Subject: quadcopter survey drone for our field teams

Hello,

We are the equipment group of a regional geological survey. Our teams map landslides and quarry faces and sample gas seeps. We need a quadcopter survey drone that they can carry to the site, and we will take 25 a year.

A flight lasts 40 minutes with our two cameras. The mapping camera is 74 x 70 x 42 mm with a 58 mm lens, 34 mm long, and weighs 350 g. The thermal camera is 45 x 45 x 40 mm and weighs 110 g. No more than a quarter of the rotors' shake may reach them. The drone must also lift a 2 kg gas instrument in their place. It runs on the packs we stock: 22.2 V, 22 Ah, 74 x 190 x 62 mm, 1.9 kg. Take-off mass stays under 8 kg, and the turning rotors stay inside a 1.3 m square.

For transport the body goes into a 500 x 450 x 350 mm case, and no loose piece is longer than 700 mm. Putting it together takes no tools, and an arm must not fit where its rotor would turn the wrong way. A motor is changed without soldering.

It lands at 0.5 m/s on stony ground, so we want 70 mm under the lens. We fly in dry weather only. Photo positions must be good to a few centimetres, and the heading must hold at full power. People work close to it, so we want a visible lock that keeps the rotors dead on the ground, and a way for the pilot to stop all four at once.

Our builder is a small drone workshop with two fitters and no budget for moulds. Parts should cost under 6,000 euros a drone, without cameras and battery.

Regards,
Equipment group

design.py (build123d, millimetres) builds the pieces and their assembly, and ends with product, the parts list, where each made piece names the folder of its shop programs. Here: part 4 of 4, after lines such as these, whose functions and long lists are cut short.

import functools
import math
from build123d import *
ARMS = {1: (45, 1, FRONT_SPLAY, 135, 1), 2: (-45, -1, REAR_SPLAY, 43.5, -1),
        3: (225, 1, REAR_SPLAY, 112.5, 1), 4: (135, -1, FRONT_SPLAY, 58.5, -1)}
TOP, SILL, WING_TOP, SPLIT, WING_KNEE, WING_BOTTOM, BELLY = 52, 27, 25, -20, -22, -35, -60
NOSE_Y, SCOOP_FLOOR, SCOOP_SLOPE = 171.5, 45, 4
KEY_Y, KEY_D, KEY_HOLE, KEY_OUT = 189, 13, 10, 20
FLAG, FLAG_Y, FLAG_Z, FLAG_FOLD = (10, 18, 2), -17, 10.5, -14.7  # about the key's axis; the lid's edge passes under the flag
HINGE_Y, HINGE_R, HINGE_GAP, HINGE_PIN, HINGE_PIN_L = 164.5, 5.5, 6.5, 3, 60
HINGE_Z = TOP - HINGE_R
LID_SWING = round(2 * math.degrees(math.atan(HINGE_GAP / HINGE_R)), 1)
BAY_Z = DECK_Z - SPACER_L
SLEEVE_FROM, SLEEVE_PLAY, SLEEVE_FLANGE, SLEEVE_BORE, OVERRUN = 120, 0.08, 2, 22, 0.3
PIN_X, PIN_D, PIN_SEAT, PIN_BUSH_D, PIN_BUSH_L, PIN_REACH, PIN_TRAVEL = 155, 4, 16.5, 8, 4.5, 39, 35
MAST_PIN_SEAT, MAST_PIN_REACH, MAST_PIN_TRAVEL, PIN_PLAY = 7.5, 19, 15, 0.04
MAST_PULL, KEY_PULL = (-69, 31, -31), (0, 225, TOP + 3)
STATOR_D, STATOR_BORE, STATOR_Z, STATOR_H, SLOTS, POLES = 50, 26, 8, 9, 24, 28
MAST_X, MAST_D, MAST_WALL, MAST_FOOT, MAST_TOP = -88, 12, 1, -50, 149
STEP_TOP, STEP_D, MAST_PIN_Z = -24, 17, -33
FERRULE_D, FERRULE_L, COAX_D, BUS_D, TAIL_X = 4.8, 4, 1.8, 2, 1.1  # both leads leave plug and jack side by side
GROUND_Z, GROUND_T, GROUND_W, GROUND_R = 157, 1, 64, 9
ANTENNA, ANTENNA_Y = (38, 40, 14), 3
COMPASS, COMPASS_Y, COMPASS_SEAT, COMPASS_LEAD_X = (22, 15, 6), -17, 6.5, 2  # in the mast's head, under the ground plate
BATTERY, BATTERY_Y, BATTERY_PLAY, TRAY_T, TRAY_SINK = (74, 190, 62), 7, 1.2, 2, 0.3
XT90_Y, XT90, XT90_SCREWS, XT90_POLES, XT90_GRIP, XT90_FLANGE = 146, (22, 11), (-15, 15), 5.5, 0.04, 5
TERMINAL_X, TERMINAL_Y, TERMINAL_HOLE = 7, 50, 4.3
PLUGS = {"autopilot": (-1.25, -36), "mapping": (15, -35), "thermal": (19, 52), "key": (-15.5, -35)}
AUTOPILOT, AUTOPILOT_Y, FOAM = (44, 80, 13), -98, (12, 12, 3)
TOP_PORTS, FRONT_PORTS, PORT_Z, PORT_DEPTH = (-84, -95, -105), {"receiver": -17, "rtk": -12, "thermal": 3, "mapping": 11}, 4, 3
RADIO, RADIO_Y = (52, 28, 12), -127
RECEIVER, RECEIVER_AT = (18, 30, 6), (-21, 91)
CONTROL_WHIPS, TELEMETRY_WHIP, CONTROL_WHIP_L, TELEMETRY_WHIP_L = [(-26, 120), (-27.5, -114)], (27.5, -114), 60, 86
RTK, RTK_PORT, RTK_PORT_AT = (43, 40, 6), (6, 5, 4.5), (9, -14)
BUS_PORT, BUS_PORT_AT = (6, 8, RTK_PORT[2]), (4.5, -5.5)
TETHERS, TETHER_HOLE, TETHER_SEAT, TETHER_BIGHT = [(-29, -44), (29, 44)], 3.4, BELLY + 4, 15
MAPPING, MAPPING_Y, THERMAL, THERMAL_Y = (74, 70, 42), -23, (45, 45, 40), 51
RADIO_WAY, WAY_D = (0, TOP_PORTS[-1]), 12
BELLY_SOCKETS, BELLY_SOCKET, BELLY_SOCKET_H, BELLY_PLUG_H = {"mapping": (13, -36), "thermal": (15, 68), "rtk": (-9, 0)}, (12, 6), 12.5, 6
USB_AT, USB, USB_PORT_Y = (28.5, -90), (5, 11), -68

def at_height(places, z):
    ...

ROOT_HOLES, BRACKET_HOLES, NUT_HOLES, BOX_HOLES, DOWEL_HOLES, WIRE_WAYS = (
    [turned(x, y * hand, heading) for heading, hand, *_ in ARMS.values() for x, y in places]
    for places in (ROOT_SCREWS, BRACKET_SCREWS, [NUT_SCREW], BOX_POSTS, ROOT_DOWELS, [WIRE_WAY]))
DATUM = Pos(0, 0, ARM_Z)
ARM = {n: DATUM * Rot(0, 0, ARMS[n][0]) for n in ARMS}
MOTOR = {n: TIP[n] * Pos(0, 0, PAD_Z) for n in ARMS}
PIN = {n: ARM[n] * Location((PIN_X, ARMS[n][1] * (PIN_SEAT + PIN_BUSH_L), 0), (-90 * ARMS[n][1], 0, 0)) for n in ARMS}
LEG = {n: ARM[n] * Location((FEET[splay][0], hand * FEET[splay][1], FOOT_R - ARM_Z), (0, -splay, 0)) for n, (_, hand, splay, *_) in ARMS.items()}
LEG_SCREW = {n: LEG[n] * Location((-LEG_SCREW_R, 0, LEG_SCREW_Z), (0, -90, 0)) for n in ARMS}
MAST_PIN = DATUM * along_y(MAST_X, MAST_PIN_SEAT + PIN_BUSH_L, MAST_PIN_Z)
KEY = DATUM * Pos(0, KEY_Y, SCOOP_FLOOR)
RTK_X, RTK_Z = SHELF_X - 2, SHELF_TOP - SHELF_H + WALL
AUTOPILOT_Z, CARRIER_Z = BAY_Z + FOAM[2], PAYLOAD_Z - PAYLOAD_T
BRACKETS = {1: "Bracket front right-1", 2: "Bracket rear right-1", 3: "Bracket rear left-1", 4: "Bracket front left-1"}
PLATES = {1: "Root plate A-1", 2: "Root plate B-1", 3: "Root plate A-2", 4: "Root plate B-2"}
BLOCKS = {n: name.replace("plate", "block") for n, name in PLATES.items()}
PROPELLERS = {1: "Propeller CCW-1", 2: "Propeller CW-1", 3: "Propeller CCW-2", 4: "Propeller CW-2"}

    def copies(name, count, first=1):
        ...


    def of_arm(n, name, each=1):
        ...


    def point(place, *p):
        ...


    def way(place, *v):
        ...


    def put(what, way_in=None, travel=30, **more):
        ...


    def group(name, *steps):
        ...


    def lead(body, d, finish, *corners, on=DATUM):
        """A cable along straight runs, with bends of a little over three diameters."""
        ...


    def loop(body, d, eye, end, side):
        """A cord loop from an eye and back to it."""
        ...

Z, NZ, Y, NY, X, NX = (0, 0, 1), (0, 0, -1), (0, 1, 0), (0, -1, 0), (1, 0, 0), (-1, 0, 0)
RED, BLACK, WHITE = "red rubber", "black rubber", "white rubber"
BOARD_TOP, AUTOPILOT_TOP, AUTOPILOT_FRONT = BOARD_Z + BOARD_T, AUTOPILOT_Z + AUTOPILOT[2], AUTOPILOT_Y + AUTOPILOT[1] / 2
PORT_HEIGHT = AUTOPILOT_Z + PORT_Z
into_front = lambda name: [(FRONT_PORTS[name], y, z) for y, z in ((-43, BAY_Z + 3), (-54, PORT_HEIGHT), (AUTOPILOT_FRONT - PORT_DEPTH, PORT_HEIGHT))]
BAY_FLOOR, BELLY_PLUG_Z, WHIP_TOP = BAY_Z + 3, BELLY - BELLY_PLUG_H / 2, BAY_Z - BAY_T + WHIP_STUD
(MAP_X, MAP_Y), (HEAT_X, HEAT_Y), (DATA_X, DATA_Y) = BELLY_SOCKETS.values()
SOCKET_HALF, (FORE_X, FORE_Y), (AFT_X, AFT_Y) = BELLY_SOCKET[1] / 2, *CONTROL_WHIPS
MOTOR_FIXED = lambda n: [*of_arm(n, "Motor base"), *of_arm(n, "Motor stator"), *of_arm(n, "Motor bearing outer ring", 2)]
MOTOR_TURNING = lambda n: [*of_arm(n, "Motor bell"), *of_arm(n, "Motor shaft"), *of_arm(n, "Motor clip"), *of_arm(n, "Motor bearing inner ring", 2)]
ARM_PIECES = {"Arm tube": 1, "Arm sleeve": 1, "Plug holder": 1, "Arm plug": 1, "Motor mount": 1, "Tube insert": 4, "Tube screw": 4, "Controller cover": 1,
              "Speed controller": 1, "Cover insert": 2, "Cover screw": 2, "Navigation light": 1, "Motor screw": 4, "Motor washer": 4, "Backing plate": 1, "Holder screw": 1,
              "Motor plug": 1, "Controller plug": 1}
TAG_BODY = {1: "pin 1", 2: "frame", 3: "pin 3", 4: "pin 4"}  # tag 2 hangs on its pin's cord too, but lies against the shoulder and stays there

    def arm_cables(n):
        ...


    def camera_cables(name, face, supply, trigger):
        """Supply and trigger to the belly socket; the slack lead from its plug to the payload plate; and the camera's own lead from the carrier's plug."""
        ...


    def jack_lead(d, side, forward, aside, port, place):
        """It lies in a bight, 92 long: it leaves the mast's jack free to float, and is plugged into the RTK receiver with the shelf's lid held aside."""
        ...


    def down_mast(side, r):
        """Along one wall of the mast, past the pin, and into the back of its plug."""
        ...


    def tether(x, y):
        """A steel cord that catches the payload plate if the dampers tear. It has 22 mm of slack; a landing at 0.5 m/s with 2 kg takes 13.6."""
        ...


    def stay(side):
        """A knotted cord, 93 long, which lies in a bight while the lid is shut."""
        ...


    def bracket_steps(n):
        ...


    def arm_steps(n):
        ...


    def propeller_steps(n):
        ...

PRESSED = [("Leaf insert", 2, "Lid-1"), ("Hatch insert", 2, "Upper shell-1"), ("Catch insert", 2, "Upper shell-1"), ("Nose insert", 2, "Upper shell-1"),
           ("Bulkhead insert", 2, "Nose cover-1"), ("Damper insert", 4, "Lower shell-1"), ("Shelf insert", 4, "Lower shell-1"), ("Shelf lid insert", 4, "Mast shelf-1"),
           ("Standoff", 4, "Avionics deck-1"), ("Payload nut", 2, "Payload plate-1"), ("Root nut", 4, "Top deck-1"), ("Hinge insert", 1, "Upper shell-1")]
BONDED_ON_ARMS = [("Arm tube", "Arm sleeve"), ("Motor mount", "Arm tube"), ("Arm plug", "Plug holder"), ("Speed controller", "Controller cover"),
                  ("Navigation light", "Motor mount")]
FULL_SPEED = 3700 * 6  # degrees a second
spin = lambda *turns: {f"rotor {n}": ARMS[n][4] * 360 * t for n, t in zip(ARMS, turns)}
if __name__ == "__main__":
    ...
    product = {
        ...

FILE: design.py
        "bodies": {
            "frame": ["Main deck-1"],
            **{f"arm {n}": [*(c for name, each in ARM_PIECES.items() for c in of_arm(n, name, each)), *MOTOR_FIXED(n)] for n in ARMS},
            **{f"rotor {n}": [*MOTOR_TURNING(n), PROPELLERS[n], *of_arm(n, "Propeller cap"), *of_arm(n, "Propeller screw", 2)] for n in ARMS},
            **{f"pin {n}": of_arm(n, "Lock pin") + of_arm(n, "Pull tag") * (TAG_BODY[n] != "frame") for n in ARMS},
            "lid": ["Lid-1", *copies("Hinge leaf", 2), *copies("Leaf insert", 2), *copies("Leaf screw", 2), *copies("Hinge ring", 4)],
            "mast": ["Mast-1", "Mast bung-1", "Mast plug-1", "Mast head-1", "Compass-1", "Ground plate-1", "Antenna-1", "Foam strip-1", *copies("Antenna screw", 2)],
            "mast pin": ["Mast pin-1"],
            "key": ["Arming key-1", "Key flag-1"],
        },

        # Epoxy, except that mats, foam, radios, compass and speed controllers stick by adhesive tape and peel off
        # Each lock bush cures with its pin through the arm or mast, which lines it up
        # The mast's head and plug cure in a jig that centres them and holds them square to its pin hole within 0.5 degree: the pin sets the compass's heading
        "joins": [
            *([c, host, "press"] for name, count, host in PRESSED for c in copies(name, count)),
            *([c, BRACKETS[n], "press"] for n in ARMS for name, each in (("Root insert", 2), ("Deck insert", 2), ("Leg insert", 1)) for c in of_arm(n, name, each)),
            *([f"Foot-{n}", f"Leg-{n}", "press"] for n in ARMS),
            *([c, BLOCKS[n], "press"] for n in ARMS for c in of_arm(n, "Deck dowel", 2)),
            *([f"{name}-{n}", BLOCKS[n], "glue"] for n in ARMS for name in ("Arm socket", "Arm dowel")),
            *([c, f"Motor mount-{n}", "press"] for n in ARMS for c in of_arm(n, "Tube insert", 4) + of_arm(n, "Cover insert", 2)),
            *([f"{name}-{n}", BRACKETS[n], "glue"] for n in ARMS for name in ("Arm socket", "Lock bush")),
            *([f"{a}-{n}", f"{b}-{n}", "glue"] for n in ARMS for a, b in BONDED_ON_ARMS),
            *([f"Motor plug-{n}", f"Controller plug-{n}", "press"] for n in ARMS),  # it holds by its spring contacts and is pulled by hand
            *([c, host, "glue"] for c in copies("Foam pad", 4) for host in ("Avionics deck-1", "Flight controller-1")),
            *([a + "-1", b + "-1", "glue"] for a, b in (
                ("Control receiver", "Avionics deck"), ("Telemetry radio", "Main deck"), ("RTK receiver", "Mast shelf"), ("USB socket", "Avionics deck"), ("Mast bush", "Shelf lid"),
                ("Mast plug", "Mast bung"), ("Mast bung", "Mast"), ("Mast head", "Mast"), ("Compass", "Mast head"), ("Foam strip", "Ground plate"), ("Key flag", "Arming key"))),
            *([c, host, "glue"] for name, host in (("Payload socket", "Payload plate-1"), ("Payload plug", "Camera carrier-1"),
                                                  ("Upper tether stop", "Lower shell-1"), ("Lower tether stop", "Payload plate-1")) for c in copies(name, 2)),
            *([c, "Avionics deck-1", "glue"] for c in copies("Belly socket", 3)),
            *([a, b, "press"] for a, b in zip(copies("Belly plug", 3), copies("Belly socket", 3))),  # latched, and pulled by hand
            *([c, "Battery-1", "glue"] for c in copies("Battery mat", 2)),
            ["Battery plug-1", "Battery socket-1", "press"],  # it holds by its spring contacts and is pulled by hand
            *([c, host, "tie"] for c in copies("Battery strap", 2) for host in ("Battery-1", "Main deck-1")),  # closed by hook and loop
        ],
        "joints": [
            *({"name": f"pin {n}", "type": "slide", "on": "frame", "moves": f"pin {n}", "at": point(PIN[n], 0, 0, 0), "axis": way(PIN[n], *Z), "range": [0, PIN_TRAVEL],
               "holds_by": [f"Lock pin-{n}", f"Lock bush-{n}"]} for n in ARMS),
            *({"name": f"arm {n}", "type": "slide", "on": "frame", "moves": f"arm {n}", "at": point(ARM[n], PIN_X, 0, 0), "axis": way(ARM[n], *X), "range": [-OVERRUN, 70],
               "comes_out": True, "after": {f"pin {n}": PIN_TRAVEL}, "holds_by": [f"Lock pin-{n}", f"Arm sleeve-{n}"]} for n in ARMS),
            *({"name": f"rotor {n}", "type": "hinge", "on": f"arm {n}", "moves": f"rotor {n}", "at": point(MOTOR[n], 0, 0, STATOR_Z), "axis": list(Z)} for n in ARMS),
            {"name": "key", "type": "slide", "on": "frame", "moves": "key", "at": point(KEY, 0, 0, 0), "axis": list(Z), "range": [0, KEY_OUT],
             "comes_out": True, "holds_by": ["Arming key-1", "Key socket-1"]},
            {"name": "lid", "type": "hinge", "on": "frame", "moves": "lid", "at": point(DATUM, 0, HINGE_Y, HINGE_Z), "axis": list(NX), "range": [0, LID_SWING],
             "holds_by": ["Lid catch-1", "Lid-1"]},
            {"name": "mast pin", "type": "slide", "on": "frame", "moves": "mast pin", "at": point(MAST_PIN, 0, 0, 0), "axis": list(Y), "range": [0, MAST_PIN_TRAVEL],
             "holds_by": ["Mast pin-1", "Mast bush-1"]},
            {"name": "mast", "type": "slide", "on": "frame", "moves": "mast", "at": point(DATUM, MAST_X, 0, MAST_PIN_Z), "axis": list(Z), "range": [0, 35],
             "comes_out": True, "after": {"mast pin": MAST_PIN_TRAVEL}, "holds_by": ["Mast pin-1", "Mast-1"]},
        ],
        "stops": [
            *({"joint": f"arm {n}", "at": -OVERRUN, "between": [f"Arm sleeve-{n}", f"Arm socket-{n}"]} for n in ARMS),
            *({"joint": f"pin {n}", "at": 0, "between": [f"Lock pin-{n}", f"Lock bush-{n}"]} for n in ARMS),
            {"joint": "lid", "at": 0, "between": ["Lid-1", "Upper shell-1"]},
            {"joint": "lid", "at": LID_SWING, "between": ["Lid-1", "Upper shell-1"]},  # the two stays come taut just before, and take the load
            {"joint": "key", "at": 0, "between": ["Arming key-1", "Key socket-1"]},
            {"joint": "mast", "at": 0, "between": ["Mast-1", "Shelf lid-1"]},
            {"joint": "mast pin", "at": 0, "between": ["Mast pin-1", "Mast bush-1"]},
        ],
        # The hinge's four O-rings, squeezed by a fifth, brake the lid with about 0.35 N m, three times the moment of its weight
        "bends": [["Lid catch-1", "Lid-1"]],
        "limbs": [{"name": "flag", "of": "Key flag-1", "box": [[-FLAG[0], FLAG_Y - FLAG[1], -1], [FLAG[0], FLAG_FOLD, FLAG[2] + 1]],
                   "at": point(KEY, 0, FLAG_FOLD, FLAG_Z + FLAG[2] / 2), "axis": list(NX), "range": [0, LID_SWING]}],
        "followers": [{"joint": "flag", "between": ["flag", "Lid-1"], "toward": -1}],
        # 190 rpm/V gives 0.050 N m an ampere. With 0.16 ohm in winding, controller and wires, full throttle on 22.2 V is 3700 rpm, 0.86 N m and 17 A;
        # on 25.2 V with no sag at all it is 4130 rpm and 21.4 A. Hover with 2 kg of payload takes 0.48 N m; at 3700 rpm the rotors lift 1.8 times that weight.
        # The arms' lowest modes in flight are about 63 Hz (flap) and 68 Hz (sideways), over the rotors' 41 to 62 Hz, and the frame's twist is 28 Hz, under it.
        "drives": [{"joint": f"rotor {n}", "by": [f"Motor stator-{n}", f"Motor bell-{n}"], "rated": 0.55, "peak": 0.86, "speed": FULL_SPEED, "brake": False} for n in ARMS],
        "tools": [{"on": "Payload plate-1", "at": point(DATUM, 0, 0, CARRIER_Z), "payload_kg": 2}],
        "carries": [{"on": ["Payload plate-1"], "newtons": 20}],
        # Rails, all from the 22.2 V 22 Ah battery through the XT90 plug and two 10 AWG leads to the power board:
        #   motor rail 22.2 V, 20 A in hover (29 A with 2 kg of payload), 68 A at full throttle and 78 A on a freshly charged pack: through the board's shunt and its
        #     four switch transistors, which raise it in 30 ms with under 3 A of inrush. Each arm takes 21.4 A at most by two 14 AWG wires and its 30 A plug to its
        #     40 A speed controller, which feeds the motor's three phases (16 AWG) through an MR30 plug; the navigation light has its own lead. No brake, no encoder.
        #   The rail is on only while the flight controller holds its arm line high through the nose key. With the key out, a lead loose or the controller dead it
        #     goes off within 0.3 s; a key that chatters for under 0.1 s changes nothing. Every start is soft, and a bleeder empties the rail.
        #   The stop is the guarded switch on the transmitter, or the ground station's: the flight controller's stop line opens the switch and cuts all four drives,
        #     and the avionics stay on. The board latches the stop until the pilot has disarmed.
        #   5 V 2 A, from the board's converter behind its own 3 A fuse: flight controller (one eight-core lead with the current, voltage, arm and stop lines), which
        #     feeds and talks to the control receiver, the telemetry radio and, through a belly socket, the RTK receiver by one lead each, commands each speed controller
        #     by a two-core lead through the arm's plug, triggers both cameras, and gives its logs at the belly's USB socket. Coaxial leads run from the two radios to
        #     their whips under the belly, and from the RTK receiver up the mast, where the lead is bonded to the wall as it passes the pin.
        #     The RTK receiver's lead is a CAN bus with its 5 V. It goes on from the receiver's second socket, through the four poles of the mast's jack and plug and
        #     up a four-core lead, bonded to the other wall, to the compass in the mast's head, which ends it. The heading comes from that compass alone, corrected
        #     by the shunt's current, and the flight controller doesn't arm without it.
        #   12 V 2 A, from the board's second converter behind a 2 A fuse of its own: each camera, through its belly socket and its socket on the payload plate.
        # Every lead of the flight controller ends on the decks, and is plugged before the shells go on; the key's lead plugs into its socket through the bulkhead.
        # The heavy wires end in ring lugs on the board's screw terminals, the others in keyed plugs; lugs, their screws and the small plugs are not drawn
        "cables": [
            *(c for n in ARMS for c in arm_cables(n)),
            *(c for colour, x in ((RED, XT90_POLES), (BLACK, -XT90_POLES)) for c in (
                lead("frame", 5, colour, (x, BATTERY_Y + BATTERY[1] / 2, 36), (x, XT90_Y, 36), (x, XT90_Y, SPLIT + 29)),
                lead("frame", 5, colour, (x, XT90_Y, SPLIT - 4.5), (x, XT90_Y, BOARD_TOP + 2.5), (math.copysign(TERMINAL_X, x), TERMINAL_Y, BOARD_TOP + 2.5)))),
            lead("frame", 2, BLACK, (0, KEY_Y, SCOOP_FLOOR - 12), (0, KEY_Y, 10), (-17, 165, 10), (-17, 120, 10), (-17, 120, -25.5), (*PLUGS["key"], -25.5), (*PLUGS["key"], BOARD_TOP)),
            lead("frame", 2, WHITE, (*PLUGS["autopilot"], BOARD_TOP), (*PLUGS["autopilot"], -28), (0, TOP_PORTS[0], -28), (0, TOP_PORTS[0], AUTOPILOT_TOP - PORT_DEPTH)),
            lead("frame", 2, WHITE, (0, RADIO_Y + RADIO[1] / 2, SPLIT + 7), (*RADIO_WAY, SPLIT + 7), (*RADIO_WAY, AUTOPILOT_TOP - PORT_DEPTH)),
            lead("frame", 1.5, WHITE, (RECEIVER_AT[0], RECEIVER_AT[1] - RECEIVER[1] / 2, BAY_Z + 3), (FRONT_PORTS["receiver"], 60, BAY_Z + 3), *into_front("receiver")),
            lead("frame", 2, WHITE, (FRONT_PORTS["rtk"], DATA_Y - SOCKET_HALF, BAY_FLOOR), *into_front("rtk")),
            lead("frame", 2, WHITE, (RTK_X + 13, 3.5, RTK_Z + RTK[2]), (RTK_X + 13, 3.5, BELLY - 5), (-34, 3.5, BELLY - 5), (-22, DATA_Y, BELLY_PLUG_Z),
                 (DATA_X - BELLY_SOCKET[0] / 2, DATA_Y, BELLY_PLUG_Z)),
            lead("frame", 2, BLACK, (AUTOPILOT[0] / 2 - PORT_DEPTH, USB_PORT_Y, PORT_HEIGHT), (USB_AT[0], USB_PORT_Y, PORT_HEIGHT), (USB_AT[0], -80, BAY_FLOOR),
                 (USB_AT[0], USB_AT[1] + USB[1] / 2, BAY_FLOOR)),
            lead("frame", 1.2, BLACK, (3, RADIO_Y + RADIO[1] / 2, SPLIT + 7), (3, RADIO_WAY[1], SPLIT + 7), (3, RADIO_WAY[1], -29), (*TELEMETRY_WHIP, -29), (*TELEMETRY_WHIP, WHIP_TOP)),
            lead("frame", 1.2, BLACK, (FORE_X, RECEIVER_AT[1] + RECEIVER[1] / 2, BAY_FLOOR), (FORE_X, 111, BAY_FLOOR), (FORE_X, 111, -38), (FORE_X, FORE_Y, -38), (FORE_X, FORE_Y, WHIP_TOP)),
            lead("frame", 1.2, BLACK, (-25.7, RECEIVER_AT[1] - RECEIVER[1] / 2, BAY_FLOOR), (-25.7, -60, BAY_FLOOR), (-23.6, -95, -38), (-23.6, -107, -38), (AFT_X, AFT_Y, -38),
                 (AFT_X, AFT_Y, WHIP_TOP)),
            jack_lead(COAX_D, -1, 19, 16, RTK_PORT, RTK_PORT_AT), jack_lead(BUS_D, 1, 23, 30, BUS_PORT, BUS_PORT_AT),
            lead("mast", 1.6, BLACK, (0, ANTENNA_Y + ANTENNA[1] / 2 + 4, GROUND_Z + GROUND_T + 5), (0, 40, GROUND_Z + GROUND_T + 5), (-7, 40, MAST_TOP + 3.5),
                 (-1.5, 0, MAST_TOP + 3.5), *down_mast(-1, 3.6), on=DATUM * Pos(MAST_X, 0, 0)),
            lead("mast", BUS_D, BLACK, *at_height(((COMPASS_LEAD_X, COMPASS_Y + COMPASS[1] / 2), (COMPASS_LEAD_X, 0)), GROUND_Z - COMPASS_SEAT + COMPASS[2] / 2),
                 *down_mast(1, 3.8), on=DATUM * Pos(MAST_X, 0, 0)),
            *camera_cables("mapping", MAPPING_Y - MAPPING[1] / 2, [(MAP_X + 3, -51, -30), (MAP_X + 3, -51, BAY_FLOOR), (MAP_X + 3, MAP_Y - SOCKET_HALF, BAY_FLOOR)],
                           [(FRONT_PORTS["mapping"], MAP_Y - SOCKET_HALF, BAY_FLOOR)]),
            *camera_cables("thermal", THERMAL_Y + THERMAL[1] / 2, [(HEAT_X + 3, HEAT_Y, -30), (HEAT_X + 3, HEAT_Y, BELLY + BELLY_SOCKET_H)],
                           [(FRONT_PORTS["thermal"], 30, BAY_FLOOR), (HEAT_X - 2, 54, BAY_FLOOR), (HEAT_X - 2, HEAT_Y - SOCKET_HALF, BAY_FLOOR)]),
            *(tether(*place) for place in TETHERS),
            loop("mast pin", 1.4, (MAST_X, MAST_PIN_SEAT + PIN_BUSH_L + 5, MAST_PIN_Z), MAST_PULL, (1, -1, 1.2)),
            loop("key", 1.4, (0, KEY_Y + 5.5, SCOOP_FLOOR + FLAG_Z + 1), KEY_PULL, X),
            stay(-1), stay(1),
        ],
        "order": [
            put("Main deck-1"), put([*copies("Large grommet", 4), "Small grommet-1"], Z, 6), put("Battery socket-1", Z, 15), put(copies("Socket screw", 2), NZ, 10), put("Telemetry radio-1", Z, 10),
            *(step for n in ARMS for step in bracket_steps(n)),
            group("avionics", put("Avionics deck-1"), put(copies("Standoff", 4), NZ, 12), put([*copies("Belly socket", 3), "USB socket-1"], NZ, 10),
                  put([*copies("Control antenna", 2), "Telemetry antenna-1"], NZ, 10), put(copies("Antenna nut", 3), Z, 8),
                  put(copies("Spacer", 6), Z, 10), put(copies("Spacer screw", 6), NZ, 12), put("Power board-1", Z, 35), put(copies("Board screw", 4), Z, 30), put(copies("Foam pad", 4), Z, 10),
                  put("Flight controller-1", Z, 35), put("Control receiver-1", Z, 10)),
            put("@avionics", NZ, 30), put(copies("Tail spacer screw", 2), Z, 12),
            put("Battery tray-1", Z, 45), put(copies("Tray screw", 4), Z, 15), put(copies("Battery strap", 2), in_place="threaded"),
            group("lower shell", put("Lower shell-1"), put(copies("Damper insert", 4) + copies("Shelf insert", 4), NZ, 10),
                  put(copies("Upper tether stop", 2), Z, 10)),
            put("@lower shell", NZ, 125), put(copies("Belly screw", 6), NZ, 25), put(copies("Pillar", 6), Z, 10),
            group("top deck", put("Top deck-1"), put(copies("Root nut", 4), NZ, 8)), put("@top deck", Z, 40), put(copies("Upper block screw", len(BOX_HOLES)), Z, 12),
            group("nose", put("Nose cover-1"), put(copies("Bulkhead insert", 2), NY, 10), put("Key socket-1", Z, 25), put("Key nut-1", NZ, 14)),
            group("lid", put("Lid-1"), put(copies("Leaf insert", 2), Z, 10), put(copies("Hinge leaf", 2), Z, 10), put(copies("Leaf screw", 2), Z, 10),
                  put(copies("Hinge ring", 4)[::2], NX, 3), put(copies("Hinge ring", 4)[1::2], X, 3)),
            group("upper shell", put("Upper shell-1"), put(copies("Hatch insert", 2) + copies("Catch insert", 2) + copies("Nose insert", 2), Z, 15), put("Hinge insert-1", X, 10),
                  put("@nose", Y, 20), put(copies("Nose screw", 2), Z, 15), put(copies("Bulkhead screw", 2), NY, 12)),
            put("@upper shell", Z, 80), put(list(PLATES.values()), Z, 15), put(copies("Root screw", 12), Z, 15), put(copies("Well screw", 6), Z, 15),
            *(step for n in ARMS for step in (put(f"Leg-{n}", way(LEG[n], *NZ), 45), put(f"Leg screw-{n}", way(LEG_SCREW[n], *Z), 12), put(f"Foot-{n}", way(LEG[n], *NZ), 15))),
            group("shelf lid", put("Shelf lid-1"), put("Mast jack-1", Z, 40), put("Jack clip-1", NX, 10)),
            group("shelf", put("Mast shelf-1"), put(copies("Shelf lid insert", 4), Z, 10), put("RTK receiver-1", Z, 20), put("@shelf lid", Z, 10), put(copies("Shelf lid screw", 4), Z, 10)),
            put("@shelf", NZ, 45), put(copies("Shelf screw", 4), NZ, 20), put("Belly plug-3", NZ, 15),
            # The leads of compass and antenna are fed down the mast and soldered to the plug below its foot; then the plug goes in
            group("mast", put("Mast-1"), put("Mast bung-1", NZ, 12), put("Mast head-1", Z, 20), put("Compass-1", Z, 10), put("Ground plate-1", Z, 10), put("Antenna-1", Z, 10),
                  put(copies("Antenna screw", 2), NZ, 25), put("Foam strip-1", Z, 10), put("Mast plug-1", NZ, 12)),
            put("@mast", Z, 40), put(["Mast bush-1", "Mast pin-1"], Y, 24),
            put(copies("Damper", 4), NZ, 15),
            group("payload plate", put("Payload plate-1"), put(copies("Payload nut", 2), Z, 8), put(copies("Payload socket", 2), Z, 8)),
            put("@payload plate", NZ, 15), put(copies("Damper screw", 4), NZ, 10), put(copies("Lower tether stop", 2), NZ, 10), put(copies("Belly plug", 2), NZ, 6),
            group("cameras", put("Camera carrier-1"), put(copies("Payload plug", 2), Z, 10), put(["Mapping camera-1", "Thermal camera-1"], NZ, 10),
                  put(copies("Camera screw", 4), Z, 15)),
            put("@cameras", NZ, 10), put(copies("Thumb screw", 2), NZ, 15),
            *(step for n in ARMS for step in arm_steps(n)),
            group("battery", put("Battery-1"), put(copies("Battery mat", 2), NZ, 10)),
            put("@battery", Z, 80), put("Battery plug-1", Z, 75),
            put("@lid", Z, 35), put("Hinge pin-1", X, 72), put("Hinge screw-1", X, 10),
            put("Lid catch-1", path=[[0, 0, 2], [0, -4, 0], [0, 0, 30]]), put("Tail hatch-1", Z, 10), put(copies("Hatch screw", 2) + copies("Catch screw", 2), Z, 12),
            *(step for n in ARMS for step in propeller_steps(n)),
            group("key", put("Arming key-1"), put("Key flag-1", NY, 10)), put("@key", Z, 15),
        ],
        "show": [{"light": True, "seconds": 0.4}, {"move": spin(2, 2, 2, 2), "seconds": 1.2}, {"move": spin(7, 7, 7, 7), "seconds": 1.2, "steady": True},
                 {"move": spin(11, 13, 13, 11), "seconds": 1.2, "steady": True}, {"move": spin(17, 17, 19, 15), "seconds": 1.2, "steady": True},
                 {"move": spin(20, 20, 22, 18), "seconds": 1.2}],
        "spec": {
            "grams": 4500 + 550,
            "volts": 22.2, "run_hours": 0.67,
            "loads": [{"on": f"Motor mount-{n}", "newtons": 32, "way": list(Z), "at": point(MOTOR[n], 0, 0, 0)} for n in ARMS],  # full thrust
        },
    }
